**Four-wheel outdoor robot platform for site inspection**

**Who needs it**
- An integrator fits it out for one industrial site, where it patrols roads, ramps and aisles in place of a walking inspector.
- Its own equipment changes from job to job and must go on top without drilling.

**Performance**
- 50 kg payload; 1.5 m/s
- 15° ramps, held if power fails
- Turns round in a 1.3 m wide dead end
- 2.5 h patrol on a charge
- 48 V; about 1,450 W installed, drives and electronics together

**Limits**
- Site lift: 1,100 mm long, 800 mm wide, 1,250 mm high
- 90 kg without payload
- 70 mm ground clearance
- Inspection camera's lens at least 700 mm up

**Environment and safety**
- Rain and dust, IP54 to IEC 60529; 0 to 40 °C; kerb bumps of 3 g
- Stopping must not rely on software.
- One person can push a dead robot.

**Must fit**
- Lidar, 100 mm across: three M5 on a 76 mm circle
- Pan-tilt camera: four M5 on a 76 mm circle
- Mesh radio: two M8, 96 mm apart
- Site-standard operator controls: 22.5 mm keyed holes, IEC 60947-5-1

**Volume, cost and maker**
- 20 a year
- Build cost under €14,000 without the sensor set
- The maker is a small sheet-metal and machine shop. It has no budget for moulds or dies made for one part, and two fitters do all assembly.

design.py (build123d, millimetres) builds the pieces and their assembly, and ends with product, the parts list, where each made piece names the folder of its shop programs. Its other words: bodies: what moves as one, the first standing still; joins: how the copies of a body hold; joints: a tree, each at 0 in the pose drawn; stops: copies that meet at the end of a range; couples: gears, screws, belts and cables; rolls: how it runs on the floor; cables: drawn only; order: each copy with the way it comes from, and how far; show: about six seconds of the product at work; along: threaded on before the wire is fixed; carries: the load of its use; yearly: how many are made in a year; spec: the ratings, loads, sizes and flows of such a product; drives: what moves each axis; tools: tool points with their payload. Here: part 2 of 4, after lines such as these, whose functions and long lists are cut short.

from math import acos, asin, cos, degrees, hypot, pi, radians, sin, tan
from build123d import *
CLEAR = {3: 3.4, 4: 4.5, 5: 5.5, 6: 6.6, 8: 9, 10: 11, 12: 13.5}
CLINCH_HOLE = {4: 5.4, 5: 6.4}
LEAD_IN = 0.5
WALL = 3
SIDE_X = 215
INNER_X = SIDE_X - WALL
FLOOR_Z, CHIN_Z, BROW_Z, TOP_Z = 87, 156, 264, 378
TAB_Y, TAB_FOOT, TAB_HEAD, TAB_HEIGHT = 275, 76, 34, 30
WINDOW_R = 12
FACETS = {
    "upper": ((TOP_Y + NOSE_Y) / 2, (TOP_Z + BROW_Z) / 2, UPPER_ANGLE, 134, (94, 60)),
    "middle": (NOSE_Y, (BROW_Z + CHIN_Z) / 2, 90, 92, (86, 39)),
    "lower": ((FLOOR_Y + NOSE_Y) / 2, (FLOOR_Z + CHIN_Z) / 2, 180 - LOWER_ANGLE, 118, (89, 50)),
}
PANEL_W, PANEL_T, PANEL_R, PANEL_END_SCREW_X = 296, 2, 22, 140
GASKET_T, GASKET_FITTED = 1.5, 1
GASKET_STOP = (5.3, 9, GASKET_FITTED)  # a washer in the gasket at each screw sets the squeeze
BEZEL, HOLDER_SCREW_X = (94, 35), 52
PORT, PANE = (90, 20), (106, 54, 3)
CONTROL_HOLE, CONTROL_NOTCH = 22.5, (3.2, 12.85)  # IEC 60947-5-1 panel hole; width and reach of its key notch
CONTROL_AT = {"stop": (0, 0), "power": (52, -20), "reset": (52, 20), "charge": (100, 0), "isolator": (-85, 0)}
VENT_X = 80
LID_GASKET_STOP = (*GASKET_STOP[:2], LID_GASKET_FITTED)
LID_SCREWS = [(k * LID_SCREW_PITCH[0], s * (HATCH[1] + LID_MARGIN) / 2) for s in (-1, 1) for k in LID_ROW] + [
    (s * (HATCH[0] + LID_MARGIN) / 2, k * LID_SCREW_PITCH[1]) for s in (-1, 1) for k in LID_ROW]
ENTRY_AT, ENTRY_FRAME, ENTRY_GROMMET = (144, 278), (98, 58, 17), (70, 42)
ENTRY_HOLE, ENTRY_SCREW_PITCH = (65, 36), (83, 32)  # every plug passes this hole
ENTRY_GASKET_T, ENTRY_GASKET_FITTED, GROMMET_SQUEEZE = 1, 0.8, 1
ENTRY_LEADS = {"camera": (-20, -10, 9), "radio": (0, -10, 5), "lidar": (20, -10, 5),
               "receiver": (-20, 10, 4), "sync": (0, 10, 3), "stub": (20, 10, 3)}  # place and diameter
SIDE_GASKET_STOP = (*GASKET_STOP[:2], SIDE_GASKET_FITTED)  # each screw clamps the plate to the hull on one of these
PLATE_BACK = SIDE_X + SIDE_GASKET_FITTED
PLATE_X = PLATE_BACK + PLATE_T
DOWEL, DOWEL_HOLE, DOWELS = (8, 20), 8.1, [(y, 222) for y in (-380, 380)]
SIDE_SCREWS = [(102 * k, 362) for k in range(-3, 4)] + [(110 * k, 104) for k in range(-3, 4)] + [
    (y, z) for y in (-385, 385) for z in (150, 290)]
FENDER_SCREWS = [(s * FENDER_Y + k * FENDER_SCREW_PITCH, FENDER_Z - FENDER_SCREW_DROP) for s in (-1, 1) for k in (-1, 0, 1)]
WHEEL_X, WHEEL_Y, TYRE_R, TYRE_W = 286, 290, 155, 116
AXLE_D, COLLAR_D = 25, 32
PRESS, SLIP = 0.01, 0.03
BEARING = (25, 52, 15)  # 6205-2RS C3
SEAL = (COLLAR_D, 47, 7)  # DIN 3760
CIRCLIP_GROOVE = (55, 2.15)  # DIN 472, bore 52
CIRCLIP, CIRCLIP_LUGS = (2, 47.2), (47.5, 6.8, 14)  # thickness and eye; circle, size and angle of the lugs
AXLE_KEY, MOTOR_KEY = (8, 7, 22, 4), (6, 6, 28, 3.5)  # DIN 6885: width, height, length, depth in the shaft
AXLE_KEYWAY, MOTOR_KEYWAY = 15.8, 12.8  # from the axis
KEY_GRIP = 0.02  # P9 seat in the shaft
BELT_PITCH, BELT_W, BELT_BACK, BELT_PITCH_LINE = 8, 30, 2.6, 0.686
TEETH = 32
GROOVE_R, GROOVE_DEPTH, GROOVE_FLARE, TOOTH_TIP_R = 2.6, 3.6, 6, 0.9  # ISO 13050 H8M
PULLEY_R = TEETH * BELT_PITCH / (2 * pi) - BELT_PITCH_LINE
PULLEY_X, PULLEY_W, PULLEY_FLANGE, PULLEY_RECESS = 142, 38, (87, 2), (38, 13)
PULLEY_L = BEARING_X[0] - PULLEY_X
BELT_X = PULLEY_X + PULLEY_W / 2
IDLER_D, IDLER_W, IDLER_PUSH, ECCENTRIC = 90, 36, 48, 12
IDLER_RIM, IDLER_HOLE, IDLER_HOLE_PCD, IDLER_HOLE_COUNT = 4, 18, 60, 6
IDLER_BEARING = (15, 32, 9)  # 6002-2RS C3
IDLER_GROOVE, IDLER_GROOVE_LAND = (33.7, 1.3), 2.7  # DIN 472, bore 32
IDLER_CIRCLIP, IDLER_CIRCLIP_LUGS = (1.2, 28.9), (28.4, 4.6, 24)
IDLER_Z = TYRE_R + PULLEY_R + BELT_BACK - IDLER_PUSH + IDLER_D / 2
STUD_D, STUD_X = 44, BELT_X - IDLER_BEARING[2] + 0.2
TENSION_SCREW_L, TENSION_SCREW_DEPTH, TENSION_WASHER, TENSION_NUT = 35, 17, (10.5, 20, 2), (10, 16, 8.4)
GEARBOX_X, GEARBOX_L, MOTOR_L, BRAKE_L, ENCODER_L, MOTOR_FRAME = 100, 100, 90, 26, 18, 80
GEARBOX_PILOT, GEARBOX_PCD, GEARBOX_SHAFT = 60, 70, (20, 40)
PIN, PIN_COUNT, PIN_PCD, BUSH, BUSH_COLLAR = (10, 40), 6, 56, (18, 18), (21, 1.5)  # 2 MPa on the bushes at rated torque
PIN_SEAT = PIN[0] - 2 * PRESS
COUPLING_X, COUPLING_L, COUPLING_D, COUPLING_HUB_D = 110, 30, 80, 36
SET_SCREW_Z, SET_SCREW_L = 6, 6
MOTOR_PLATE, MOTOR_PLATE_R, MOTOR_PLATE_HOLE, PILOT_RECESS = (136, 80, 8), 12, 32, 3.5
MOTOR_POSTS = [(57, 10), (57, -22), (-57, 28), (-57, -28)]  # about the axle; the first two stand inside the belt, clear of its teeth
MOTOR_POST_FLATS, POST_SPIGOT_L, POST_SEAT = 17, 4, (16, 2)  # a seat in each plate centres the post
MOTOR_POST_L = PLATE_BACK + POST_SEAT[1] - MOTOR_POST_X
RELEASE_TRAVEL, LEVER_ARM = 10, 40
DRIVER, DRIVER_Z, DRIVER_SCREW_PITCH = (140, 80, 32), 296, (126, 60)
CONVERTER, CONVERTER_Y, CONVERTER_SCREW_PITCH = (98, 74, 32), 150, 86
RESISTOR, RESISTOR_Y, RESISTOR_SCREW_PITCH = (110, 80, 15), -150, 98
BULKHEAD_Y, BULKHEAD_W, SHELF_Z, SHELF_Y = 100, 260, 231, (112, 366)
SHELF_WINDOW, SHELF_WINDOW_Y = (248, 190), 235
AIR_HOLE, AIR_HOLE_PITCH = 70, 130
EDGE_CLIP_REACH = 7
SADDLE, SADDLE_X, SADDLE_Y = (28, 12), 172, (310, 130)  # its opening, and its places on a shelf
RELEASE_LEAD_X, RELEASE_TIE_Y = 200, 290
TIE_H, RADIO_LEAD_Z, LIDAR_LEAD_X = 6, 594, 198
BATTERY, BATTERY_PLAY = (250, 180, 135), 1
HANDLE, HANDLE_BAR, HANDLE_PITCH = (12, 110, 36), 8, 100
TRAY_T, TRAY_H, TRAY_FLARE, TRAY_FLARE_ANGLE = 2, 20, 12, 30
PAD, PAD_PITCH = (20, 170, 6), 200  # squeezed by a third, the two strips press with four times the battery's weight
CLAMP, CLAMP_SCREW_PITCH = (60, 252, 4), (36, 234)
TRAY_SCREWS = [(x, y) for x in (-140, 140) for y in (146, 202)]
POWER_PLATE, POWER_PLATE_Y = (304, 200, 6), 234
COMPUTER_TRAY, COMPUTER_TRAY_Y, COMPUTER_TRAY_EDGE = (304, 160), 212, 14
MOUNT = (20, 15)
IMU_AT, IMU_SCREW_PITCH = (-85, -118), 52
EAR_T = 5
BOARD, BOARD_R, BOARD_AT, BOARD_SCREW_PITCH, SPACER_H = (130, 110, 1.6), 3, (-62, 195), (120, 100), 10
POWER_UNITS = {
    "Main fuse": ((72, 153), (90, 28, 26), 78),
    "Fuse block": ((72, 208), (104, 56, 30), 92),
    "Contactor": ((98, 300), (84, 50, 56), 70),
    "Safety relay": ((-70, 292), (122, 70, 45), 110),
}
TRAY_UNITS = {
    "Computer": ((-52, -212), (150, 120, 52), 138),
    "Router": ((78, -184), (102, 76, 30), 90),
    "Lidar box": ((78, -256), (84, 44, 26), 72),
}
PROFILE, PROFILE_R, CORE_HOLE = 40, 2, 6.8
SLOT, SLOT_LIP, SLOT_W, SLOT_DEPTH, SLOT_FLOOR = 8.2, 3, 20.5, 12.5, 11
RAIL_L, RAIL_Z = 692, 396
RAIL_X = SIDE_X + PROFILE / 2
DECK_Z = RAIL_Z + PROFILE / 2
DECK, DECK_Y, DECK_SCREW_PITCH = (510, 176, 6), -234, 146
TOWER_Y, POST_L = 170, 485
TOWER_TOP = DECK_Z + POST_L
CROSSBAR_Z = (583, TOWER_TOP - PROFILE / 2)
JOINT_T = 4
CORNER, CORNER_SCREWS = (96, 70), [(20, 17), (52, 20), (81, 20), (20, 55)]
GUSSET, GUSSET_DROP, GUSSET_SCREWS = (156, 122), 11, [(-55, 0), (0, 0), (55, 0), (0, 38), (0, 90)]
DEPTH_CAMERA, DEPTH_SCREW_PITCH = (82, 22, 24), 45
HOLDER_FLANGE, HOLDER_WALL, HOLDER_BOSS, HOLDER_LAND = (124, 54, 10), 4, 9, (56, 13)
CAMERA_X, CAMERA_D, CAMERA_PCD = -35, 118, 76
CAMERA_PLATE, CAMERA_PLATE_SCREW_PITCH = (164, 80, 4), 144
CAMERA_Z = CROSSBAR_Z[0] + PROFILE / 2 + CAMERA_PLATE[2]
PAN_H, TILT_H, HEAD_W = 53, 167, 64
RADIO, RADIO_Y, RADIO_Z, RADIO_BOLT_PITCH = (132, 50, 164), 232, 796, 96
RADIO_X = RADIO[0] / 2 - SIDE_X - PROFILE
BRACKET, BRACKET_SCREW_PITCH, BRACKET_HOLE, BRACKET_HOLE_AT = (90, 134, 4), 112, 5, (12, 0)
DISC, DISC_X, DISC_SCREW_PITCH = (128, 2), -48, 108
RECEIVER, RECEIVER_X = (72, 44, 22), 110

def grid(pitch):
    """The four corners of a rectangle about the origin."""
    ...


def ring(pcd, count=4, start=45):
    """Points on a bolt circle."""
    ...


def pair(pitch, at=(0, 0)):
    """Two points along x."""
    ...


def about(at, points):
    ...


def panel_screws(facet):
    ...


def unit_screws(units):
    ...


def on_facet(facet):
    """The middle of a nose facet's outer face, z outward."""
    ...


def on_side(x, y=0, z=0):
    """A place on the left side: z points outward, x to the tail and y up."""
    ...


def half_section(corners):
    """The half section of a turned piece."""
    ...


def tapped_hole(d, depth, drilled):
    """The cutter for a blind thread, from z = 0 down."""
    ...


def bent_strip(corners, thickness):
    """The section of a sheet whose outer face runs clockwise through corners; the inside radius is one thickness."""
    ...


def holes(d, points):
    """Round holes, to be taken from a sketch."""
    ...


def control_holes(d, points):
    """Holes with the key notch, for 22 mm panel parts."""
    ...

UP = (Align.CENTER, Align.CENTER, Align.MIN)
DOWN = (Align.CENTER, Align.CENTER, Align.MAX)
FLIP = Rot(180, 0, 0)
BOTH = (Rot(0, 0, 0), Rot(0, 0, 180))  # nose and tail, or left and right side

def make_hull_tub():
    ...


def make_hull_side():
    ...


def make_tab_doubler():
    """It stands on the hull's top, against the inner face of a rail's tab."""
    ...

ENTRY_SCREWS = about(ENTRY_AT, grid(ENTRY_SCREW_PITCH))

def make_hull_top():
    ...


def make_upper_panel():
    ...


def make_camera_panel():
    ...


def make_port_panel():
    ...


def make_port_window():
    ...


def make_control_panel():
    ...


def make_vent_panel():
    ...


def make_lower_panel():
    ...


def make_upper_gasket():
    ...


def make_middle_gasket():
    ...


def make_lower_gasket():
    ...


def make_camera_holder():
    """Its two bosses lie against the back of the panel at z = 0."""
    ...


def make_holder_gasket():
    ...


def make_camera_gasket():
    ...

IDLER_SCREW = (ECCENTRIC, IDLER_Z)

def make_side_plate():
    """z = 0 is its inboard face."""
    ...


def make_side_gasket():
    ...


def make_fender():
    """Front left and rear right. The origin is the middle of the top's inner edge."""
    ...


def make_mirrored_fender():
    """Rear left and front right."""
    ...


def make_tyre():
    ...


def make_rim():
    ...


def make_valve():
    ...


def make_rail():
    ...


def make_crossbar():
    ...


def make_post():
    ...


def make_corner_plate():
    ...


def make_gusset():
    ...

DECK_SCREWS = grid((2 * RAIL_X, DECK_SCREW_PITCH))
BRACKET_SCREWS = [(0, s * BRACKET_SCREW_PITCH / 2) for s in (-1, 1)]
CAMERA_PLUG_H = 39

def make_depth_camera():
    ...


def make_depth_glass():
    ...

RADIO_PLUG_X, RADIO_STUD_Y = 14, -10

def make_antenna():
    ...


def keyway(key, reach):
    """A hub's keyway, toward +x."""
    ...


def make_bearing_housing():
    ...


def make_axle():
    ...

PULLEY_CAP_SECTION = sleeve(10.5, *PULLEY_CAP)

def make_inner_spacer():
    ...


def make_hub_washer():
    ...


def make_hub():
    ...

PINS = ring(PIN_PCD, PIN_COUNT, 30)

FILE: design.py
def pulley_teeth():
    flare = radians(GROOVE_FLARE)
    root, mouth = (-GROOVE_R * sin(flare), GROOVE_R * cos(flare)), (GROOVE_R, GROOVE_R / cos(flare) + GROOVE_R * tan(flare))
    with BuildSketch() as groove:
        with BuildLine():
            ThreePointArc(root, (-GROOVE_R, 0), (root[0], -root[1]))
            Polyline(root, mouth, (mouth[0], -mouth[1]), (root[0], -root[1]))
        make_face()
    with BuildSketch() as teeth:
        Circle(PULLEY_R)
        with PolarLocations(PULLEY_R - GROOVE_DEPTH + GROOVE_R, TEETH):
            add(groove.sketch, mode=Mode.SUBTRACT)
        fillet([corner for corner in teeth.vertices() if hypot(corner.X, corner.Y) > PULLEY_R - 0.01], TOOTH_TIP_R)
    return teeth.sketch


def make_pulley():
    """A stock pulley, which its supplier bores, keys and reams."""
    flange, boss = PULLEY_FLANGE[0] / 2, COLLAR_D / 2
    with BuildPart() as pulley:
        extrude(pulley_teeth(), PULLEY_W, dir=(0, 0, 1))
        with Locations((0, 0, 0), (0, 0, PULLEY_W - PULLEY_FLANGE[1])):
            Cylinder(flange, PULLEY_FLANGE[1], align=UP)
        with Locations((0, 0, PULLEY_W)):
            Cone(boss + 4, boss + 0.5, PULLEY_L - PULLEY_W, align=UP)
        Cylinder(PULLEY_RECESS[0] / 2, PULLEY_RECESS[1], align=UP, mode=Mode.SUBTRACT)
        Hole(AXLE_D / 2)
        chamfer(pulley.faces().sort_by(Axis.Z)[-1].inner_wires()[0].edges(), LEAD_IN)
        extrude(keyway(AXLE_KEY, AXLE_KEYWAY), PULLEY_L, mode=Mode.SUBTRACT)
        extrude(holes(PIN_SEAT, PINS), PULLEY_L, mode=Mode.SUBTRACT)
    return pulley.part


def make_pulley_cap():
    with BuildPart() as cap:
        revolve(half_section(PULLEY_CAP_SECTION), Axis.Z)
    return cap.part


def belt_loop(off):
    """The room inside the belt at that distance from its toothed side."""
    wheel, idler, rise = PULLEY_R + off, IDLER_D / 2 + BELT_BACK - off, IDLER_Z - TYRE_R
    towards = Vector(-WHEEL_Y, rise)
    normal = towards.normalized().rotate(Axis.Z, -acos((wheel + idler) / towards.length) * 180 / pi)
    leave, meet = Vector(WHEEL_Y, 0) + normal * wheel, Vector(0, rise) - normal * idler
    with BuildSketch() as loop:
        with BuildLine():
            Line((0, -wheel), (WHEEL_Y, -wheel))
            ThreePointArc((WHEEL_Y, -wheel), (WHEEL_Y + wheel, 0), leave)
            Line(leave, meet)
            TangentArc((0, rise - idler), meet, tangent=(1, 0))
            mirror(about=Plane.YZ)
        make_face()
    return loop.sketch


def make_belt():
    with BuildPart() as belt:
        with BuildSketch():
            add(belt_loop(BELT_BACK))
            add(belt_loop(0), mode=Mode.SUBTRACT)
        extrude(amount=BELT_W / 2, both=True)
    return belt.part


IDLER_SEAT_Z, IDLER_LIP_Z = IDLER_W / 2 - IDLER_BEARING[2], IDLER_W / 2 + IDLER_BEARING[2]
IDLER_SEAT, IDLER_LIP = IDLER_BEARING[1] - 2 * PRESS, 2  # P7, as the outer rings turn; they stand between the lip and a circlip
IDLER_WEB_Z = IDLER_SEAT_Z - IDLER_GROOVE[1] - IDLER_GROOVE_LAND
IDLER_RECESS = IDLER_D - 2 * IDLER_RIM
IDLER_OUTSIDE = [(IDLER_D / 2, 0, LEAD_IN), (IDLER_D / 2, IDLER_W, LEAD_IN)]
IDLER_INSIDE = [(IDLER_RECESS / 2, IDLER_W, LEAD_IN), (IDLER_RECESS / 2, IDLER_LIP_Z + IDLER_LIP), (IDLER_BEARING[1] / 2 - IDLER_LIP, IDLER_LIP_Z + IDLER_LIP),
                (IDLER_BEARING[1] / 2 - IDLER_LIP, IDLER_LIP_Z), (IDLER_SEAT / 2, IDLER_LIP_Z), (IDLER_SEAT / 2, IDLER_WEB_Z, LEAD_IN),
                (IDLER_RECESS / 2, IDLER_WEB_Z), (IDLER_RECESS / 2, 0, LEAD_IN)]
IDLER_HOLES = ring(IDLER_HOLE_PCD, IDLER_HOLE_COUNT, 0)


def make_idler_roller():
    with BuildPart() as roller:
        revolve(half_section(IDLER_OUTSIDE + IDLER_INSIDE), Axis.Z)
        with Locations((0, 0, IDLER_SEAT_Z)):
            Cylinder(IDLER_GROOVE[0] / 2, IDLER_GROOVE[1], align=DOWN, mode=Mode.SUBTRACT)
        extrude(holes(IDLER_HOLE, IDLER_HOLES), IDLER_W, mode=Mode.SUBTRACT)
    return roller.part


STUD_L = PLATE_BACK - STUD_X
STUD_SHOULDER_Z = BELT_X + IDLER_BEARING[2] - STUD_X
STUD_JOURNAL = IDLER_BEARING[0] - 0.01  # g6: the inner rings stand still and slide on
STUD_OUTSIDE = [(STUD_JOURNAL / 2, 0, LEAD_IN), (STUD_JOURNAL / 2, STUD_SHOULDER_Z), (9.5, STUD_SHOULDER_Z), (9.5, STUD_SHOULDER_Z + 5),
                (STUD_D / 2, STUD_SHOULDER_Z + 5, LEAD_IN), (STUD_D / 2, STUD_L, LEAD_IN)]
STUD_THREADS = ((6, 13, 17), (10, 20, 25))  # bearing end, eccentric foot


def make_idler_stud():
    """A key in the screw that is locked in its foot turns it from outside the hull."""
    with BuildPart() as stud:
        revolve(half_section([(0, 0), *STUD_OUTSIDE, (0, STUD_L)]), Axis.Z)
        add(FLIP * tapped_hole(*STUD_THREADS[0]), mode=Mode.SUBTRACT)
        add(Pos(ECCENTRIC, 0, STUD_L) * tapped_hole(*STUD_THREADS[1]), mode=Mode.SUBTRACT)
    return stud.part


COUPLING_OUTSIDE = [(COUPLING_HUB_D / 2, 0, LEAD_IN), (COUPLING_HUB_D / 2, COUPLING_L - BUSH[1]), (COUPLING_D / 2, COUPLING_L - BUSH[1], LEAD_IN), (COUPLING_D / 2, COUPLING_L, LEAD_IN)]
COUPLING_INSIDE = [((GEARBOX_SHAFT[0] + 0.02) / 2, COUPLING_L, LEAD_IN), ((GEARBOX_SHAFT[0] + 0.02) / 2, 0, LEAD_IN)]


def make_coupling_flange():
    with BuildPart() as flange:
        revolve(half_section(COUPLING_OUTSIDE + COUPLING_INSIDE), Axis.Z)
        extrude(keyway(MOTOR_KEY, MOTOR_KEYWAY), COUPLING_L, mode=Mode.SUBTRACT)
        with BuildSketch(Plane.XY.offset(COUPLING_L)):
            add(holes(BUSH[0], PINS))
        extrude(amount=-BUSH[1], mode=Mode.SUBTRACT)
        with Locations(Pos(0, 0, SET_SCREW_Z) * Rot(0, 90, 0)):
            Cylinder(3, COUPLING_HUB_D / 2, align=UP, mode=Mode.SUBTRACT)
    return flange.part


def make_coupling_bush():
    """Its collar is caught between the flange and the pulley."""
    with BuildPart() as bush:
        Cylinder(BUSH[0] / 2 + 0.1, BUSH[1], align=UP)
        with Locations((0, 0, BUSH[1])):
            Cylinder(BUSH_COLLAR[0] / 2, BUSH_COLLAR[1], align=UP)
        Hole(PIN[0] / 2 - 0.1)
    return bush.part


def make_motor_plate():
    with BuildPart() as plate:
        with BuildSketch():
            RectangleRounded(*MOTOR_PLATE[:2], MOTOR_PLATE_R)
        extrude(amount=MOTOR_PLATE[2])
        Hole(MOTOR_PLATE_HOLE / 2)
        Cylinder(GEARBOX_PILOT / 2 + 0.01, PILOT_RECESS, align=UP, mode=Mode.SUBTRACT)
        chamfer(plate.faces().sort_by(Axis.Z)[0].inner_wires()[0].edges(), LEAD_IN)
        with Locations(*ring(GEARBOX_PCD)):
            Hole(CLEAR[6] / 2)
        with Locations(*[(x, y, MOTOR_PLATE[2]) for x, y in MOTOR_POSTS]):
            CounterBoreHole(CLEAR[8] / 2, POST_SEAT[0] / 2, POST_SEAT[1])
    return plate.part


MOTOR_POST_THREAD = (8, 20, 25)
SPIGOT_R, POST_CORNER_R = (POST_SEAT[0] - SLIP) / 2, MOTOR_POST_FLATS / 2 / cos(radians(30))
MOTOR_POST_OUTSIDE = [(SPIGOT_R, 0, LEAD_IN), (SPIGOT_R, POST_SPIGOT_L), (POST_CORNER_R + 0.2, POST_SPIGOT_L, 1.4),
                      (POST_CORNER_R + 0.2, MOTOR_POST_L - POST_SPIGOT_L, 1.4), (SPIGOT_R, MOTOR_POST_L - POST_SPIGOT_L), (SPIGOT_R, MOTOR_POST_L, LEAD_IN)]


def make_motor_post():
    with BuildPart() as post:
        extrude(hexagon(MOTOR_POST_FLATS), MOTOR_POST_L)
        revolve(half_section([(0, 0), *MOTOR_POST_OUTSIDE, (0, MOTOR_POST_L)]), Axis.Z, mode=Mode.INTERSECT)
        with Locations(FLIP, Pos(0, 0, MOTOR_POST_L)):
            add(tapped_hole(*MOTOR_POST_THREAD), mode=Mode.SUBTRACT)
    return post.part


# Gearmotor, bought: z = 0 is the gearbox's mounting face, and its sockets point to -x, to the hull's lower panel

MOTOR_TAIL = -GEARBOX_L - MOTOR_L
GEARBOX_THREAD = 12


def make_gearbox_housing():
    with BuildPart() as housing:
        Cylinder(MOTOR_FRAME / 2, GEARBOX_L, align=DOWN)
        Cylinder(GEARBOX_PILOT / 2, 3, align=UP)
        with BuildSketch(Plane.XY.offset(-GEARBOX_L)):
            RectangleRounded(MOTOR_FRAME + 1, MOTOR_FRAME + 1, 8)
        extrude(amount=24)
        revolve(half_section([(0, 3), (12.52, 3), (12.52, -30), (31, -30), (31, -76), (16, -76), (16, -GEARBOX_L), (0, -GEARBOX_L)]), Axis.Z, mode=Mode.SUBTRACT)
        with Locations(*ring(GEARBOX_PCD)):
            add(tapped_hole(6, GEARBOX_THREAD, GEARBOX_THREAD + 3), mode=Mode.SUBTRACT)
    return housing.part


MOTOR_KEY_Z = GEARBOX_SHAFT[1] - MOTOR_KEY[2] / 2 - 2


def make_gearbox_output():
    r, length = GEARBOX_SHAFT[0] / 2, GEARBOX_SHAFT[1]
    with BuildPart() as output:
        revolve(half_section([(0, length), (r, length, 1), (r, 4), (12.5, 4), (12.5, -30.05), (30, -30.05), (30, -72), (8, -72), (8, -56), (0, -56)]), Axis.Z)
        with BuildSketch(Plane.YZ.offset(r - MOTOR_KEY[3])):
            with Locations((0, MOTOR_KEY_Z)):
                SlotOverall(MOTOR_KEY[2], MOTOR_KEY[0] - KEY_GRIP, rotation=90)
        extrude(amount=MOTOR_KEY[3], mode=Mode.SUBTRACT)
    return output.part


MOTOR_SOCKET_L = 16
BRAKE_Z = MOTOR_TAIL - BRAKE_L / 2
MOTOR_SOCKETS = {name: Pos(-MOTOR_FRAME / 2 - MOTOR_SOCKET_L, y, z) * Rot(0, -90, 0) for name, (y, z) in {
    "power": (0, -GEARBOX_L - 30), "brake": (16, BRAKE_Z), "encoder": (0, MOTOR_TAIL - BRAKE_L - ENCODER_L / 2)}.items()}
LEVER_AT, LEVER_W, LEVER_T = Pos(-23, -16, BRAKE_Z), 8, 5
LEVER_EYE = LEVER_AT * Pos(-LEVER_ARM, 0, 0)
ANCHOR_RISE, ANCHOR_L, BOWDEN_D = 26, 8, 5  # the lug that the release cable's sheath bears on


def motor_socket(name, d):
    with BuildPart() as socket:
        with Locations(MOTOR_SOCKETS[name]):
            Cylinder(d / 2, MOTOR_SOCKET_L + 12, align=DOWN)
    return socket.part


def make_motor_stator():
    with BuildPart() as stator:
        with BuildSketch(Plane.XY.offset(MOTOR_TAIL)) as sketch:
            Rectangle(MOTOR_FRAME, MOTOR_FRAME)
            chamfer(sketch.vertices(), 9)
        extrude(amount=MOTOR_L)
        add(motor_socket("power", 22))
        with BuildSketch(Plane(LEVER_EYE * Pos(0, 0, ANCHOR_RISE))):
            with Locations((15, 0)):
                SlotCenterToCenter(30, 10)
            Circle(BOWDEN_D / 2 + 0.1, mode=Mode.SUBTRACT)
        extrude(amount=ANCHOR_L)
        revolve(half_section([(0, -GEARBOX_L), (7.02, -GEARBOX_L), (7.02, -GEARBOX_L - 14), (21, -GEARBOX_L - 14), (21, MOTOR_TAIL + 12),
                              (5.02, MOTOR_TAIL + 12), (5.02, MOTOR_TAIL), (0, MOTOR_TAIL)]), Axis.Z, mode=Mode.SUBTRACT)
    return stator.part


def make_motor_rotor():
    tail = MOTOR_TAIL - BRAKE_L - 8
    with BuildPart() as rotor:
        revolve(half_section([(0, -57), (7, -57), (7, -GEARBOX_L - 14.05), (20.5, -GEARBOX_L - 14.05), (20.5, MOTOR_TAIL + 12.05),
                              (5, MOTOR_TAIL + 12.05), (5, tail), (0, tail)]), Axis.Z)
    return rotor.part


def make_brake():
    with BuildPart() as brake:
        revolve(half_section([(5.5, MOTOR_TAIL), (38, MOTOR_TAIL), (38, MOTOR_TAIL - BRAKE_L, 1), (5.5, MOTOR_TAIL - BRAKE_L)]), Axis.Z)
        add(motor_socket("brake", 12))
        with Locations(LEVER_AT * Pos(LEVER_W, 0, 0)):
            Box(LEVER_ARM, LEVER_T + 0.2, 2 * LEVER_W + 2, align=(Align.MAX, Align.CENTER, Align.CENTER), mode=Mode.SUBTRACT)
        with Locations(LEVER_AT):
            Cylinder(2.55, LEVER_T + 6.2, rotation=(90, 0, 0), mode=Mode.SUBTRACT)
    return brake.part


def make_brake_lever():
    """The brake's hand release; the origin is its pivot."""
    with BuildPart() as lever:
        with BuildSketch(Plane.XZ):
            with Locations((-LEVER_ARM / 2, 0)):
                SlotCenterToCenter(LEVER_ARM, LEVER_W)
        extrude(amount=LEVER_T / 2, both=True)
        Cylinder(2.5, LEVER_T + 6, rotation=(90, 0, 0))
    return lever.part


def make_encoder():
    face = MOTOR_TAIL - BRAKE_L
    with BuildPart() as encoder:
        revolve(half_section([(5.5, face), (34, face), (34, face - ENCODER_L, 2), (0, face - ENCODER_L), (0, face - 9), (5.5, face - 9)]), Axis.Z)
        add(motor_socket("encoder", 12))
    return encoder.part


# Bulkheads, battery and trays

CLAMP_SCREWS = grid(CLAMP_SCREW_PITCH)
SHELF_NUTS = TRAY_SCREWS + [p for p in CLAMP_SCREWS if p[1] > 0]
IMU_SCREWS = pair(IMU_SCREW_PITCH, IMU_AT)
SHELF_HOLES = SHELF_NUTS + [(-x, -y) for x, y in IMU_SCREWS]
AIR_HOLE_Z = (FLOOR_Z + SHELF_Z) / 2


def shelf_openings():
    with BuildSketch() as sketch:
        with Locations((0, SHELF_WINDOW_Y)):
            RectangleRounded(*SHELF_WINDOW, WINDOW_R)
        add(holes(CLINCH_HOLE[5], SHELF_HOLES))
    return sketch.sketch


def make_bulkhead():
    """The rear one, where it stands in the hull."""
    with BuildPart() as bulkhead:
        with BuildSketch(Plane.YZ):
            add(bent_strip([(BULKHEAD_Y, FLOOR_Z + WALL), (BULKHEAD_Y, SHELF_Z), (SHELF_Y[0], SHELF_Z)], WALL))
        extrude(amount=BULKHEAD_W / 2, both=True)
        with BuildSketch(Plane.XY.offset(SHELF_Z)):
            with Locations((0, SHELF_Y[0])):
                Rectangle(2 * INNER_X, SHELF_Y[1] - SHELF_Y[0], align=(Align.CENTER, Align.MIN))
            add(shelf_openings(), mode=Mode.SUBTRACT)
        extrude(amount=-WALL)
        with BuildSketch(Plane.XZ.offset(-BULKHEAD_Y)):
            add(holes(AIR_HOLE, pair(AIR_HOLE_PITCH, (0, AIR_HOLE_Z))))
        extrude(amount=-WALL, mode=Mode.SUBTRACT)
    return bulkhead.part


TRAY = [size + 2 * (BATTERY_PLAY + TRAY_T) for size in BATTERY[:2]]
TRAY_CORNER = 3 * TRAY_T


def make_battery_tray():
    """Its flared rims lead the battery in."""
    out, rise = TRAY_FLARE * sin(radians(TRAY_FLARE_ANGLE)), TRAY_FLARE * cos(radians(TRAY_FLARE_ANGLE))
    with BuildPart() as tray:
        for plane, across, along in ((Plane.XZ, *TRAY), (Plane.YZ, *reversed(TRAY))):
            wall = [(across / 2 + out, TRAY_H + rise), (across / 2, TRAY_H), (across / 2, 0)]
            with BuildSketch(plane):
                add(bent_strip([*wall, *[(-u, z) for u, z in reversed(wall)]], TRAY_T))
            extrude(amount=along / 2 - TRAY_CORNER, both=True)
    return tray.part


def make_battery_pad():
    with BuildPart() as pad:
        with BuildSketch():
            RectangleRounded(*PAD[:2], 3)
        extrude(amount=PAD[2])
    return pad.part


def make_battery_clamp():
    with BuildPart() as clamp:
        with BuildSketch():
            RectangleRounded(*CLAMP[:2], 6)
            add(holes(CLEAR[5], CLAMP_SCREWS), mode=Mode.SUBTRACT)
        extrude(amount=CLAMP[2])
    return clamp.part


BOARD_SCREWS = about(BOARD_AT, grid(BOARD_SCREW_PITCH))


def power_plate_blank():
    with BuildSketch() as sketch:
        with Locations((0, POWER_PLATE_Y)):
            RectangleRounded(*POWER_PLATE[:2], 6)
        add(holes(CLEAR[5], TRAY_SCREWS), mode=Mode.SUBTRACT)
    return sketch.sketch


def make_power_plate():
    with BuildPart() as plate:
        extrude(power_plate_blank(), POWER_PLATE[2])
        extrude(holes(4, unit_screws(POWER_UNITS)), POWER_PLATE[2], mode=Mode.SUBTRACT)
        extrude(holes(3, BOARD_SCREWS), POWER_PLATE[2], mode=Mode.SUBTRACT)
    return plate.part


MOUNTS = [(x, -y) for x, y in TRAY_SCREWS]


def make_computer_tray():
    near, far = COMPUTER_TRAY[1] / 2 - COMPUTER_TRAY_Y, -COMPUTER_TRAY[1] / 2 - COMPUTER_TRAY_Y
    with BuildPart() as tray:
        with BuildSketch(Plane.YZ):
            add(bent_strip([(near, COMPUTER_TRAY_EDGE), (near, 0), (far, 0), (far, COMPUTER_TRAY_EDGE)], TRAY_T))
        extrude(amount=COMPUTER_TRAY[0] / 2, both=True)
        extrude(holes(CLEAR[5], MOUNTS), TRAY_T, mode=Mode.SUBTRACT)
        extrude(holes(CLINCH_HOLE[4], unit_screws(TRAY_UNITS)), TRAY_T, mode=Mode.SUBTRACT)
    return tray.part


# The board's plugs: reference, place, and number of poles
BOARD_PLUGS = {
    "supply": ("J1", (-45, 47), 3), "router": ("J2", (-30, 47), 2), "safety": ("J3", (-13, 47), 4), "power": ("J4", (8, 47), 4),
    "coil": ("J5", (26, 47), 2), "precharge": ("J6", (44, 47), 3),
    "right can": ("J7", (-41, -47), 5), "computer": ("J8", (-20, -47), 3), "left can": ("J9", (1, -47), 5), "remote": ("J10", (20, -47), 2),
    "right brake": ("J11", (33, -47), 2), "left brake": ("J12", (46, -47), 2),
}
BOARD_PLUG_H, PLUG_PITCH, HEADER_H, PLUG_W = 20, 3.81, 9, 11
PLUG_NAMES = {2: "Supply plug", 3: "Bus plug", 4: "Button plug", 5: "Driver plug"}


def make_controller_board():
    with BuildPart() as board:
        with BuildSketch():
            RectangleRounded(*BOARD[:2], BOARD_R)
            add(holes(3.2, grid(BOARD_SCREW_PITCH)), mode=Mode.SUBTRACT)
        extrude(amount=BOARD[2])
    return board.part


def make_board_plug(poles):
    """A terminal plug in its soldered header."""
    with BuildPart() as plug:
        Box(poles * PLUG_PITCH + 1.4, 7.2, HEADER_H, align=UP)
        with Locations((0, 0, HEADER_H)):
            Box(poles * PLUG_PITCH + 0.8, PLUG_W, BOARD_PLUG_H - HEADER_H, align=UP)
        with BuildSketch(Plane.XY.offset(BOARD_PLUG_H), Plane.XZ.offset(PLUG_W / 2).shift_origin((0, -PLUG_W / 2, BOARD_PLUG_H - 6))):
            with GridLocations(PLUG_PITCH, 0, poles, 1):
                Circle(1.3)
        extrude(amount=-2, mode=Mode.SUBTRACT)
    return plug.part


# Bought electrics. Their plugged sockets and terminals stand on top, at these places:
SOCKET_H = 10
SOCKETS = {
    "Battery": {"plus": (84, 62), "minus": (108, 62), "charge": (-84, 62)},
    "Main fuse": {"in": (-18, 0), "out": (18, 0)},
    "Fuse block": {"feed": (30, 18), "through": (10, 18), "precharge": (-28, 18), "24 V": (-8, 18), "12 V": (-28, 0),
                   "battery": (30, -18), "left": (10, -18), "right": (-10, -18)},
    "Contactor": {"in": (13, 0), "out": (-13, 0), "coil": (0, -17), "mirror": (0, 17)},
    "Safety relay": {"board": (-10, -24), "feedback": (36, -10), "stop": (36, 22), "reset": (0, 22), "release": (-36, 22)},
    "Converter 24 V": {"in": (-18, 22), "out": (-18, -2)},
    "Converter 12 V": {"in": (24, 24), "remote": (24, 4), "computer": (0, 24), "lidar": (-24, 24)},
    "Brake resistor": {"leads": (-30, 20)},
    "Computer": {"supply": (-45, 44), "can": (-20, 44), "imu": (-45, 10), "receiver": (40, 44), "network": (45, 0), "depth": (0, -44)},
    "Router": {"supply": (-26, 26), "stub": (28, 26), "radio": (-8, 26), "camera": (10, 26), "computer": (-26, -20), "lidar": (0, -24)},
    "Lidar box": {"supply": (-18, 8), "network": (0, -8), "sync": (6, 9), "lidar": (20, -6)},
    "Inertial unit": {"data": (0, 0)},
    "Motor driver": {"plus": (-36, 26), "minus": (-36, 6), "can": (-36, -14), "motor": (36, -20), "encoder": (14, -20), "resistor": (36, 20)},
}
IMU = (64, 22, 20)


def plugs(name, height):
    with BuildPart() as studs:
        with Locations(*[(x, y, height) for x, y in SOCKETS[name].values()]):
            Cylinder(6, SOCKET_H, align=UP)
    return studs.solids()


def make_flanged_unit(name, size, screws, d=4, fins=0):
    """A cased unit with a screw flange at each end."""
    length, width, height = size
    with BuildPart() as unit:
        with BuildSketch():
            RectangleRounded(length, width, 4)
            add(holes(CLEAR[d], screws), mode=Mode.SUBTRACT)
        extrude(amount=EAR_T)
        with BuildSketch():
            RectangleRounded(length - 26, width, 3)
        extrude(amount=height)
        if fins:
            with Locations(*[(0, y, EAR_T) for y, _ in pair(width)]):
                with GridLocations((length - 36) / fins, 0, fins, 1):
                    Box(3, 8, height, align=UP, mode=Mode.SUBTRACT)
        add(plugs(name, height))
    return unit.part


def make_cased_unit(name, fins=0):
    _, size, pitch = {**POWER_UNITS, **TRAY_UNITS}[name]
    return make_flanged_unit(name, size, pair(pitch), fins=fins)


def make_contactor():
    _, (length, width, height), pitch = POWER_UNITS["Contactor"]
    with BuildPart() as contactor:
        with BuildSketch():
            SlotOverall(length, 20)
            add(holes(CLEAR[4], pair(pitch)), mode=Mode.SUBTRACT)
        extrude(amount=EAR_T)
        Cylinder(width / 2, height, align=UP)
        add(plugs("Contactor", height))
        with Locations(*[(*SOCKETS["Contactor"][stud], height) for stud in ("in", "out")]):
            Cylinder(10, SOCKET_H, align=UP)  # boots over its two studs
    return contactor.part


def make_battery():
    with BuildPart() as battery:
        Box(*BATTERY, align=UP)
        fillet(battery.edges(), 4)
        add(plugs("Battery", BATTERY[2]))
        with BuildSketch(*[Plane.YZ.offset(x) for x, _ in pair(HANDLE_PITCH)]):
            with Locations((0, BATTERY[2])):
                RectangleRounded(HANDLE[1], 2 * HANDLE[2], 2 * HANDLE_BAR)
                RectangleRounded(HANDLE[1] - 2 * HANDLE_BAR, 2 * (HANDLE[2] - HANDLE_BAR), HANDLE_BAR, mode=Mode.SUBTRACT)
        extrude(amount=HANDLE[0] / 2, both=True)
    return battery.part


CONTROL_DEPTH = 36
CONTROL_SEAL, SEAL_FITTED = (22, 30, 1), 0.8
CONTROL_LUG = (CONTROL_NOTCH[0] - 0.2, CONTROL_NOTCH[1] - 0.25, SEAL_FITTED + PANEL_T - 0.2)
ISOLATOR_STUD_X = 12


def make_panel_control(head):
    """A 22 mm panel part with that half section in front; z = 0 is the panel's face."""
    front = [(r, z + SEAL_FITTED, *edge) for r, z, *edge in [(11, 0), *head]]
    with BuildPart() as control:
        revolve(half_section([(0, -CONTROL_DEPTH), (10, -CONTROL_DEPTH, 1), (10, -16), (11, -15), *front]), Axis.Z)
        with Locations((0, 0, SEAL_FITTED)):
            Box(*CONTROL_LUG, align=(Align.CENTER, Align.MIN, Align.MAX))
    return control.part


STOP_HEAD = [(15, 0), (15, 8, 1), (9, 8), (9, 16), (20, 16, 1), (20, 28, 4), (0, 30)]
POWER_HEAD = [(15, 0), (15, 2.5, 1), (8.5, 2.5), (8.5, 2), (0, 2)]
CHARGE_HEAD = [(15, 0), (15, 3), (13, 3), (13, 16, 1), (0, 16)]
RELEASE_HEAD = [(15, 0), (15, 2.5, 1), (0, 2.5)]
RELEASE_YOKE_Z, RELEASE_CABLE_X = (-24, -20), 3.5


def make_release_guide():
    with BuildPart() as guide:
        add(make_panel_control(RELEASE_HEAD))
        Hole(4.05)
        with Locations((0, 0, -CONTROL_DEPTH)):
            Cylinder(5, CONTROL_DEPTH + RELEASE_YOKE_Z[0] - 2, align=UP)
        with Locations((0, 0, RELEASE_YOKE_Z[1] + RELEASE_TRAVEL)):
            Cylinder(7, RELEASE_TRAVEL + 6, align=DOWN, mode=Mode.SUBTRACT)
        with BuildSketch(Plane.XY.offset(RELEASE_YOKE_Z[0])):
            add(holes(BOWDEN_D + 0.2, pair(2 * RELEASE_CABLE_X)))
        extrude(amount=-CONTROL_DEPTH, mode=Mode.SUBTRACT)
    return guide.part

def make_release_knob():
    (low, high), seat = RELEASE_YOKE_Z, RELEASE_HEAD[-1][1] + SEAL_FITTED
    with BuildPart() as knob:
        revolve(half_section([(0, low), (6.95, low), (6.95, high), (4, high), (4, seat), (6, seat), (6, 12), (16, 14, 1), (16, 19, 2), (0, 19)]), Axis.Z)
    return knob.part


def make_control_seal():
    bore, outside, thickness = CONTROL_SEAL
    with BuildPart() as seal:
        with BuildSketch():
            Circle(outside / 2)
            add(control_holes(bore, [(0, 0)]), mode=Mode.SUBTRACT)
        extrude(amount=thickness)
    return seal.part


def make_isolator():
    """It comes from behind; z = 0 is the panel's back."""
    with BuildPart() as isolator:
        with BuildSketch(Plane.XY.offset(-28)):
            RectangleRounded(48, 44, 6)
        extrude(amount=28 - SEAL_FITTED)
        with Locations((0, 0, 12)):
            Cylinder(11, 12 + SEAL_FITTED, align=DOWN)
        with Locations((0, 0, -SEAL_FITTED)):
            Box(*CONTROL_LUG, align=(Align.CENTER, Align.MIN, Align.MIN))
        with Locations((0, 0, 12)):
            Box(19, 6, 22, align=UP)
        with Locations(*[(x, y, -28) for x, y in pair(2 * ISOLATOR_STUD_X)]):
            Cylinder(6, CONTROL_DEPTH - 28 - PANEL_T, align=DOWN)
    return isolator.part


def make_vent():
    with BuildPart() as vent:
        revolve(half_section([(2.5, -10), (6, -10, LEAD_IN), (6, 0), (8.5, 0), (8.5, 6, 1), (0, 6), (0, 4), (2.5, 4)]), Axis.Z)
    return vent.part


def make_entry_frame():
    """It splits along its length, and closes round the leads and their grommets."""
    with BuildPart() as frame:
        with BuildSketch():
            RectangleRounded(*ENTRY_FRAME[:2], 5)
            Rectangle(*ENTRY_GROMMET, mode=Mode.SUBTRACT)
            add(holes(CLEAR[5], grid(ENTRY_SCREW_PITCH)), mode=Mode.SUBTRACT)
        extrude(amount=ENTRY_FRAME[2])
        with Locations((0, 0, ENTRY_FRAME[2])):
            Box(ENTRY_FRAME[0], 0.6, 2, mode=Mode.SUBTRACT)
    return frame.part


def make_entry_gasket():
    with BuildPart() as gasket:
        with BuildSketch():
            RectangleRounded(*ENTRY_FRAME[:2], 5)
            RectangleRounded(*ENTRY_HOLE, 3, mode=Mode.SUBTRACT)
            add(holes(CLEAR[5], grid(ENTRY_SCREW_PITCH)), mode=Mode.SUBTRACT)
        extrude(amount=ENTRY_GASKET_T)
    return gasket.part


def make_entry_grommet():
    with BuildPart() as grommet:
        Box(*[size + GROMMET_SQUEEZE for size in ENTRY_GROMMET], ENTRY_FRAME[2], align=UP)
        for x, y, d in ENTRY_LEADS.values():
            with Locations((x, y)):
                Hole(d / 2)
    return grommet.part


# Standard parts

def hexagon(across_flats):
    with BuildSketch() as sketch:
        RegularPolygon(across_flats / 2, 6, major_radius=False)
    return sketch.sketch


CAP_HEADS = {3: (5.5, 2.5), 4: (7, 3), 5: (8.5, 4), 6: (10, 5), 8: (13, 6), 10: (16, 8), 12: (18, 10)}  # head, key
BUTTON_HEADS = {5: (9.5, 2.75, 3), 8: (14, 4.4, 5), 10: (17.5, 5.5, 6)}  # head, height, key
SEMS_WASHER = (16, 1.6)


def make_cap_screw(d, length, washer=(0, 0)):
    head, key = CAP_HEADS[d]
    lift = washer[1]
    seat = [(washer[0] / 2, 0), (washer[0] / 2, lift)] if lift else []
    with BuildPart() as screw:
        revolve(half_section([(0, lift - length), (d / 2, lift - length, d / 10), (d / 2, 0), *seat, (head / 2, lift), (head / 2, lift + d, d / 12), (0, lift + d)]), Axis.Z)
        with BuildSketch(Plane.XY.offset(lift + d)):
            add(hexagon(key))
        extrude(amount=-0.55 * d, mode=Mode.SUBTRACT)
    return screw.part


def make_button_screw(d, length):
    head, height, key = BUTTON_HEADS[d]
    with BuildPart() as screw:
        with BuildSketch(Plane.XZ):
            with BuildLine():
                Polyline((0.65 * key, height), (0, height), (0, -length), (d / 2 - 0.5, -length), (d / 2, 0.5 - length), (d / 2, 0), (head / 2, 0), (head / 2, 0.15 * height))
                RadiusArc((head / 2, 0.15 * height), (0.65 * key, height), -0.55 * head)
            make_face()
        revolve(axis=Axis.Z)
        with BuildSketch(Plane.XY.offset(height)):
            add(hexagon(key))
        extrude(amount=-0.6 * height, mode=Mode.SUBTRACT)
    return screw.part


def make_hexagon_bolt(length, washer=(0, 0)):
    """M8."""
    with BuildPart() as bolt:
        with BuildSketch(Plane.XY.offset(washer[1])):
            add(hexagon(13))
        extrude(amount=5.3)
        with Locations((0, 0, washer[1])):
            Cylinder(4, length, align=DOWN)
        if washer[1]:
            Cylinder(washer[0] / 2, washer[1], align=UP)
    return bolt.part


def make_set_screw(d, length):
    with BuildPart() as screw:
        revolve(half_section([(0, 0), (d / 2, 0), (d / 2, -length, 0.6), (0, -length)]), Axis.Z)
        extrude(hexagon(d / 2), -d / 2, mode=Mode.SUBTRACT)
    return screw.part


def make_clinch_nut(d):
    body = {4: 7.9, 5: 8.7}[d]
    with BuildPart() as nut:
        revolve(half_section([(d / 2, -0.9), (CLINCH_HOLE[d] / 2, -0.9), (CLINCH_HOLE[d] / 2, 0), (body / 2, 0), (body / 2, 2), (d / 2, 2)]), Axis.Z)
    return nut.part


def make_lock_nut(d, across_flats, height=4):
    with BuildPart() as nut:
        extrude(hexagon(across_flats), height)
        Hole(d / 2)
    return nut.part


SLOT_NUT = (20, 14, 5.5, 2.5)  # length, width, body and tongue


def make_slot_nut():
    """Along x; z = 0 is the profile's face."""
    length, width, body, tongue = SLOT_NUT
    with BuildPart() as nut:
        with Locations((0, 0, -SLOT_LIP)):
            Box(length, width, body, align=DOWN)
            Box(length, SLOT - 0.3, tongue, align=UP)
        chamfer(nut.edges().filter_by(Axis.X).group_by(Axis.Z)[0], 1.5)
        Hole(4)
    return nut.part


def make_ring(bore, outside, length):
    with BuildPart() as part:
        Cylinder(outside / 2, length, align=UP)
        Hole(bore / 2)
    return part.part


def make_insert():
    with BuildPart() as insert:
        Cylinder(3, 7, align=DOWN)
        Hole(2.5)
    return insert.part


def make_shaft_seal():
    bore, outside, width = SEAL[0], SEAL[1] + 0.2, SEAL[2]
    with BuildPart() as seal:
        revolve(half_section([(outside / 2, 0), (outside / 2, width), (bore / 2 + 1, width), (bore / 2 + 1, 3), (bore / 2 - 0.2, 2), (bore / 2 + 1, 0.5),
                              (bore / 2 + 3, 0.5), (bore / 2 + 3, width - 2), (outside / 2 - 2, width - 2), (outside / 2 - 2, 0)]), Axis.Z)
    return seal.part


def make_circlip(groove, size, lugs):
    (thickness, eye), (pcd, lug, angle) = size, lugs
    with BuildPart() as clip:
        with BuildSketch():
            Circle(groove[0] / 2)
            with Locations((0.8, 0)):
                Circle(eye / 2, mode=Mode.SUBTRACT)
            with Locations(*ring(pcd, 1, angle), *ring(pcd, 1, -angle)):
                Circle(lug / 2)
                Circle(1.25, mode=Mode.SUBTRACT)
            Rectangle(groove[0], 7, align=(Align.MIN, Align.CENTER), mode=Mode.SUBTRACT)
        extrude(amount=thickness)
    return clip.part


def make_key(key, shaft):
    """In its place on a shaft along z."""
    width, height, length, depth = key
    with BuildPart() as part:
        with BuildSketch(Plane.YZ.offset(shaft / 2 - depth)):
            SlotOverall(length, width, rotation=90)
        extrude(amount=height)
    return part.part


def make_pin(d, length):
    with BuildPart() as pin:
        revolve(half_section([(0, 0), (d / 2, 0, d / 10), (d / 2, length, d / 10), (0, length)]), Axis.Z)
    return pin.part


def make_edge_clip():
    """The sheet's edge lies at x = 0, and the cable runs along z."""
    with BuildPart() as clip:
        with BuildSketch():
            with Locations((-2, 0)):
                Rectangle(16, 12)
            with Locations((EDGE_CLIP_REACH, 0)):
                Circle(6)
                Circle(4.2, mode=Mode.SUBTRACT)
        extrude(amount=4, both=True)
        Box(12, 14, WALL, align=(Align.MAX, Align.CENTER, Align.CENTER), mode=Mode.SUBTRACT)
    return clip.part


def make_tie_mount():
    """The cable runs along x."""
    with BuildPart() as mount:
        Box(12, 12, 3, align=UP)
        with BuildSketch(Plane.YZ):
            with Locations((0, TIE_H)):
                Circle(4)
                Circle(2.7, mode=Mode.SUBTRACT)
        extrude(amount=2, both=True)
    return mount.part


def make_saddle():
    """The leads run along y."""
    width, height = SADDLE
    with BuildPart() as saddle:
        Box(width + 4, 20, 2, align=UP)
        with BuildSketch(Plane.XZ):
            with Locations((0, height / 2 + 2)):
                RectangleRounded(width + 4, height + 4, 3)
                RectangleRounded(width, height, 1, mode=Mode.SUBTRACT)
        extrude(amount=2.5, both=True)
    return saddle.part


def make_rubber_mount():
    with BuildPart() as mount:
        Cylinder(MOUNT[0] / 2, MOUNT[1], align=UP)
        Cylinder(2.5, 8, align=DOWN)
        with Locations((0, 0, MOUNT[1])):
            Cylinder(2.5, 7, align=DOWN, mode=Mode.SUBTRACT)
    return mount.part


def make_board_spacer():
    with BuildPart() as spacer:
        extrude(hexagon(5.5), SPACER_H)
        Cylinder(1.5, 5, align=DOWN)
        with Locations((0, 0, SPACER_H)):
            Cylinder(1.5, 7.5, align=DOWN, mode=Mode.SUBTRACT)
    return spacer.part


# Places

def spread(place, points, then=Pos(0, 0, 0)):
    """Places at points in the plane of place."""
    return [place * Pos(x, y, 0) * then for x, y in points]


def twice(places):
    """The places of the left side or the nose, then those of the right side or the tail."""
    return [turn * place for turn in BOTH for place in places]


def on_axles(x, which=(0, 1, 2, 3)):
    """Places on the axles: front left, rear left, rear right, front right."""
    places = twice([on_side(x, y, TYRE_R) for y in (-WHEEL_Y, WHEEL_Y)])
    return [places[k] for k in which]


def on_plates(y):
    """Places on the backs of the side plates, z inward: left, right."""
    return twice([on_side(PLATE_BACK, y, DRIVER_Z) * Rot(0, 180, 0)])


def each(places, points, then=Pos(0, 0, 0)):
    return [p for place in places for p in spread(place, points, then)]


def up(z):
    return Pos(0, 0, z)


DRIVEN = (0, 2)
PANEL_FACE = GASKET_FITTED + PANEL_T
UPPER, MIDDLE, LOWER = (on_facet(facet) for facet in FACETS)
TAIL = BOTH[1]
CONTROLS = {name: TAIL * UPPER * Pos(*at, PANEL_FACE) for name, at in CONTROL_AT.items()} | {"release": TAIL * MIDDLE * up(PANEL_FACE)}
VENT = TAIL * MIDDLE * Pos(VENT_X, 0, PANEL_FACE)
HOLDER = MIDDLE * up(GASKET_FITTED)
FACET_SCREWS = twice([p for facet in FACETS for p in spread(on_facet(facet), panel_screws(facet))])
GEARMOTORS = on_axles(GEARBOX_X, DRIVEN)
COUPLINGS = on_axles(COUPLING_X, DRIVEN)
DRIVERS, CONVERTERS, RESISTORS = on_plates(0), on_plates(CONVERTER_Y), on_plates(RESISTOR_Y)
LEVERS = [place * LEVER_AT for place in GEARMOTORS]
TENSIONERS = twice([on_side(PLATE_X, *IDLER_SCREW)])
IDLERS = twice([on_side(BELT_X, 0, IDLER_Z)])
RIMS = [place * Rot(0, 0, turn) for place, turn in zip(on_axles(WHEEL_X), (90, 180, 0, -90))]
BATTERY_AT = up(SHELF_Z - BATTERY[2])
POWER_TOP = SHELF_Z + POWER_PLATE[2]
TRAY_TOP = SHELF_Z + MOUNT[1] + TRAY_T
BOARD_PLACE = Pos(*BOARD_AT, POWER_TOP + SPACER_H)
PLUGS = {poles: spread(BOARD_PLACE * up(BOARD[2]), [at for _, at, count in BOARD_PLUGS.values() if count == poles]) for poles in PLUG_NAMES}
UNITS = {name: Pos(*units[name][0], z) for units, z in ((POWER_UNITS, POWER_TOP), (TRAY_UNITS, TRAY_TOP)) for name in units}
UNITS |= {"Battery": BATTERY_AT, "Inertial unit": Pos(*IMU_AT, SHELF_Z)}
ENTRY = Pos(*ENTRY_AT, TOP_Z + ENTRY_GASKET_FITTED)
DECK_AT = Pos(0, DECK_Y, DECK_Z)
LIDAR_AT = DECK_AT * up(DECK[2])
CAMERA_AT = Pos(CAMERA_X, TOWER_Y, CAMERA_Z)
HEAD_AT = CAMERA_AT * up(TILT_H)
CAMERA_PLUG = CAMERA_AT * Pos(CAMERA_D / 2 + 5, 0, CAMERA_PLUG_H) * Rot(0, 90, 0)
RADIO_AT = Pos(RADIO_X, RADIO_Y, RADIO_Z)
RADIO_PLUG = RADIO_AT * Pos(RADIO_PLUG_X, 0, -RADIO[2] / 2) * FLIP
BRACKET_AT = on_side(-SIDE_X - PROFILE - BRACKET[2] / 2, TOWER_Y, RADIO_Z)
DISC_AT = Pos(DISC_X, TOWER_Y, TOWER_TOP)
RECEIVER_AT = Pos(RECEIVER_X, TOWER_Y, TOWER_TOP)
STUB_AT = Pos(RAIL_X, TOWER_Y, TOWER_TOP)
GUSSETS = [on_side(s * (SIDE_X + PROFILE), TOWER_Y, RAIL_Z) * Rot(0, 90 - 90 * s, 0) for s in (1, -1)]
TOWER_FACE = TOWER_Y - PROFILE / 2
CORNERS = [(s, z + t * PROFILE / 2, -t) for z, t in zip(CROSSBAR_Z, (-1, 1)) for s in (1, -1)]  # side, outer edge, way along the post
ACROSS = Rot(0, 0, 90)

# The joints in the slots: places on the profile's face, x along the slot, and the thickness that each screw holds
SLOT_JOINTS = {
    "tab": (twice(spread(on_side(SIDE_X), pair(2 * TAB_Y, (0, RAIL_Z)), FLIP)), 2 * WALL),  # the tab and its doubler
    "deck": (spread(DECK_AT, DECK_SCREWS, ACROSS), DECK[2]),
    "foot": (each(GUSSETS, GUSSET_SCREWS[:3]), JOINT_T),
    "gusset": (each(GUSSETS, GUSSET_SCREWS[3:], ACROSS), JOINT_T),
    "post": ([Pos(s * (SIDE_X + PROFILE - u), TOWER_FACE, z + t * v) * Rot(90, 0, 0) * ACROSS for s, z, t in CORNERS for u, v in CORNER_SCREWS if u < PROFILE], JOINT_T),
    "bar": ([Pos(s * (SIDE_X + PROFILE - u), TOWER_FACE, z + t * v) * Rot(90, 0, 0) for s, z, t in CORNERS for u, v in CORNER_SCREWS if u > PROFILE], JOINT_T),
    "camera": (spread(CAMERA_AT * up(-CAMERA_PLATE[2]), pair(CAMERA_PLATE_SCREW_PITCH)), CAMERA_PLATE[2]),
    "radio": (spread(BRACKET_AT * up(BRACKET[2] / 2), BRACKET_SCREWS, FLIP * ACROSS), BRACKET[2]),
}
DISC_SCREWS = spread(DISC_AT, pair(DISC_SCREW_PITCH))

# Cable ties: on the shelves for each motor's three leads and the long release cable, on the lower crossbar and on the hull's top
EDGE_CLIPS = twice([Pos((GEARMOTORS[0] * at).position.X, -SHELF_Y[1], SHELF_Z - WALL / 2) * Rot(0, 0, -90) for at in MOTOR_SOCKETS.values()])
SADDLES = twice([Pos(SADDLE_X, -y, SHELF_Z) for y in SADDLE_Y])
TIE_MOUNTS = [*[Pos(x, TOWER_Y + PROFILE / 2, RADIO_LEAD_Z) * Rot(-90, 0, 0) for x in (-150, 150)],
              *[Pos(LIDAR_LEAD_X, y, TOP_Z) * ACROSS for y in (-20, 162)],
              *[Pos(RELEASE_LEAD_X, s * RELEASE_TIE_Y, SHELF_Z) * ACROSS for s in (1, -1)]]

if __name__ == "__main__":
    hull_side, bulkhead, side_plate, side_gasket = make_hull_side(), make_bulkhead(), make_side_plate(), make_side_gasket()
    tab_doubler = make_tab_doubler()
    upper_gasket, middle_gasket, lower_gasket = make_upper_gasket(), make_middle_gasket(), make_lower_gasket()
    gasket_stop, pad, edge_clip, saddle, tie_mount = make_ring(*GASKET_STOP), make_battery_pad(), make_edge_clip(), make_saddle(), make_tie_mount()
    side_gasket_stop, lid_gasket_stop = make_ring(*SIDE_GASKET_STOP), make_ring(*LID_GASKET_STOP)
    fender, mirrored_fender = make_fender(), make_mirrored_fender()
    tyre, rim, valve, hub, hub_washer = make_tyre(), make_rim(), make_valve(), make_hub(), make_hub_washer()
    housing, axle, inner_spacer, dowel = make_bearing_housing(), make_axle(), make_inner_spacer(), make_pin(*DOWEL)
    inner_ring, outer_ring = make_ring(BEARING[0], 33.6, BEARING[2]), make_ring(34.2, *BEARING[1:])
    idler_inner, idler_outer = make_ring(IDLER_BEARING[0], 20.4, IDLER_BEARING[2]), make_ring(21, *IDLER_BEARING[1:])
    circlip, idler_circlip = make_circlip(CIRCLIP_GROOVE, CIRCLIP, CIRCLIP_LUGS), make_circlip(IDLER_GROOVE, IDLER_CIRCLIP, IDLER_CIRCLIP_LUGS)
    seal, axle_key, motor_key = make_shaft_seal(), make_key(AXLE_KEY, AXLE_D), make_key(MOTOR_KEY, GEARBOX_SHAFT[0])
    pulley, cap, belt, roller, stud = make_pulley(), make_pulley_cap(), make_belt(), make_idler_roller(), make_idler_stud()
    coupling, pin, bush, set_screw = make_coupling_flange(), make_pin(*PIN), make_coupling_bush(), make_set_screw(6, SET_SCREW_L)
    tension_screw, tension_washer, tension_nut = make_set_screw(10, TENSION_SCREW_L), make_ring(*TENSION_WASHER), make_lock_nut(*TENSION_NUT)
    motor_plate, motor_post, idler_washer = make_motor_plate(), make_motor_post(), make_ring(6.4, 18, 1.6)
    gearbox, output, stator, rotor, brake, encoder = make_gearbox_housing(), make_gearbox_output(), make_motor_stator(), make_motor_rotor(), make_brake(), make_encoder()
    driver, lever = make_flanged_unit("Motor driver", DRIVER, grid(DRIVER_SCREW_PITCH), fins=10), make_brake_lever()
    resistor = make_flanged_unit("Brake resistor", RESISTOR, pair(RESISTOR_SCREW_PITCH))
    rail, post, crossbar, corner, gusset, antenna = make_rail(), make_post(), make_crossbar(), make_corner_plate(), make_gusset(), make_antenna()
    clinch_m4, clinch_m5, slot_nut, insert = make_clinch_nut(4), make_clinch_nut(5), make_slot_nut(), make_insert()
    control_nut, control_seal, radio_bolt = make_lock_nut(22, 26), make_control_seal(), make_hexagon_bolt(16, SEMS_WASHER)
    mount, board_spacer, wheel_bolt, slot_screw = make_rubber_mount(), make_board_spacer(), make_hexagon_bolt(12), make_cap_screw(8, 16, SEMS_WASHER)
    supply_plug, bus_plug, button_plug, driver_plug = (make_board_plug(poles) for poles in PLUG_NAMES)
    m3x8, m4x10, m5x12, m5x14, m6x12, m6x16 = (make_cap_screw(*size) for size in ((3, 8), (4, 10), (5, 12), (5, 14), (6, 12), (6, 16)))
    m5x16, m5x25, m8x16, m8x20, m12x30 = (make_cap_screw(*size) for size in ((5, 16), (5, 25), (8, 16), (8, 20), (12, 30)))
    button_m5x8, button_m5x10, button_m5x12 = (make_button_screw(5, length) for length in (8, 10, 12))
    button_m8x12, button_m8x20, button_m10x25 = (make_button_screw(*size) for size in ((8, 12), (8, 20), (10, 25)))

    assembly = Compound(children=[
        Pos(0, 0, 0) * make_hull_tub(),  # Hull tub-1
        *[p * hull_side for p in twice([on_side(INNER_X)])],  # Hull side
        up(TOP_Z - WALL) * make_hull_top(),  # Hull top-1
        *[p * tab_doubler for p in twice([on_side(INNER_X - WALL, y, TOP_Z) for y in (-TAB_Y, TAB_Y)])],  # Tab doubler
        *[p * bulkhead for p in BOTH],  # Bulkhead
        up(FLOOR_Z + WALL) * make_battery_tray(),  # Battery tray-1
        *[p * up(-WALL) * FLIP * clinch_m5 for p in FACET_SCREWS],  # Panel nut
        *[p * clinch_m5 for p in twice(spread(on_side(INNER_X), SIDE_SCREWS + FENDER_SCREWS, FLIP))],  # Side nut
        *[p * clinch_m5 for p in spread(up(TOP_Z - WALL), LID_SCREWS, FLIP)],  # Lid nut
        *[p * clinch_m5 for p in spread(up(TOP_Z - WALL), ENTRY_SCREWS, FLIP)],  # Entry nut
        *[p * clinch_m5 for p in twice(spread(up(SHELF_Z - WALL), SHELF_NUTS, FLIP)) + spread(up(SHELF_Z - WALL), IMU_SCREWS, FLIP)],  # Shelf nut

        *[p * upper_gasket for p in twice([UPPER])],  # Upper gasket
        *[p * middle_gasket for p in twice([MIDDLE])],  # Middle gasket
        *[p * lower_gasket for p in twice([LOWER])],  # Lower gasket
        *[p * gasket_stop for p in FACET_SCREWS],  # Gasket stop
        UPPER * up(GASKET_FITTED) * make_upper_panel(),  # Upper panel-1
        MIDDLE * up(GASKET_FITTED) * make_camera_panel(),  # Camera panel-1
        LOWER * up(GASKET_FITTED) * make_port_panel(),  # Port panel-1
        LOWER * up(GASKET_FITTED - PANE[2]) * make_port_window(),  # Port window-1
        TAIL * UPPER * up(GASKET_FITTED) * make_control_panel(),  # Control panel-1
        TAIL * MIDDLE * up(GASKET_FITTED) * make_vent_panel(),  # Vent panel-1
        TAIL * LOWER * up(GASKET_FITTED) * make_lower_panel(),  # Lower panel-1
        *[p * up(PANEL_FACE) * button_m5x10 for p in FACET_SCREWS],  # Panel screw
        HOLDER * make_camera_holder(),  # Camera holder-1
        *[p * insert for p in spread(HOLDER, pair(2 * HOLDER_SCREW_X))],  # Holder insert
        *[p * button_m5x8 for p in spread(HOLDER * up(PANEL_T), pair(2 * HOLDER_SCREW_X))],  # Holder screw
        HOLDER * up(-GASKET_FITTED) * make_holder_gasket(),  # Holder gasket-1
        HOLDER * up(-DEPTH_CAMERA[2] - GASKET_FITTED) * make_camera_gasket(),  # Camera gasket-1
        HOLDER * make_depth_camera(),  # Depth camera-1
        HOLDER * make_depth_glass(),  # Depth camera glass-1
        *[p * m3x8 for p in spread(HOLDER * up(-DEPTH_CAMERA[2] - HOLDER_WALL), pair(DEPTH_SCREW_PITCH), FLIP)],  # Depth camera screw
        CONTROLS["stop"] * make_panel_control(STOP_HEAD),  # Stop button-1
        CONTROLS["power"] * make_panel_control(POWER_HEAD),  # Power button-1
        CONTROLS["reset"] * make_panel_control(POWER_HEAD),  # Reset button-1
        CONTROLS["charge"] * make_panel_control(CHARGE_HEAD),  # Charge socket-1
        CONTROLS["isolator"] * up(-PANEL_T) * make_isolator(),  # Isolator switch-1
        CONTROLS["release"] * make_release_guide(),  # Release guide-1
        CONTROLS["release"] * make_release_knob(),  # Release knob-1
        *[p * (up(0) if name == "isolator" else up(-PANEL_T) * FLIP) * control_nut for name, p in CONTROLS.items()],  # Control nut
        *[p * up(-PANEL_T - CONTROL_SEAL[2] if name == "isolator" else 0) * control_seal for name, p in CONTROLS.items()],  # Control seal
        VENT * make_vent(),  # Vent-1
        VENT * up(-PANEL_T) * FLIP * make_lock_nut(12, 15),  # Vent nut-1
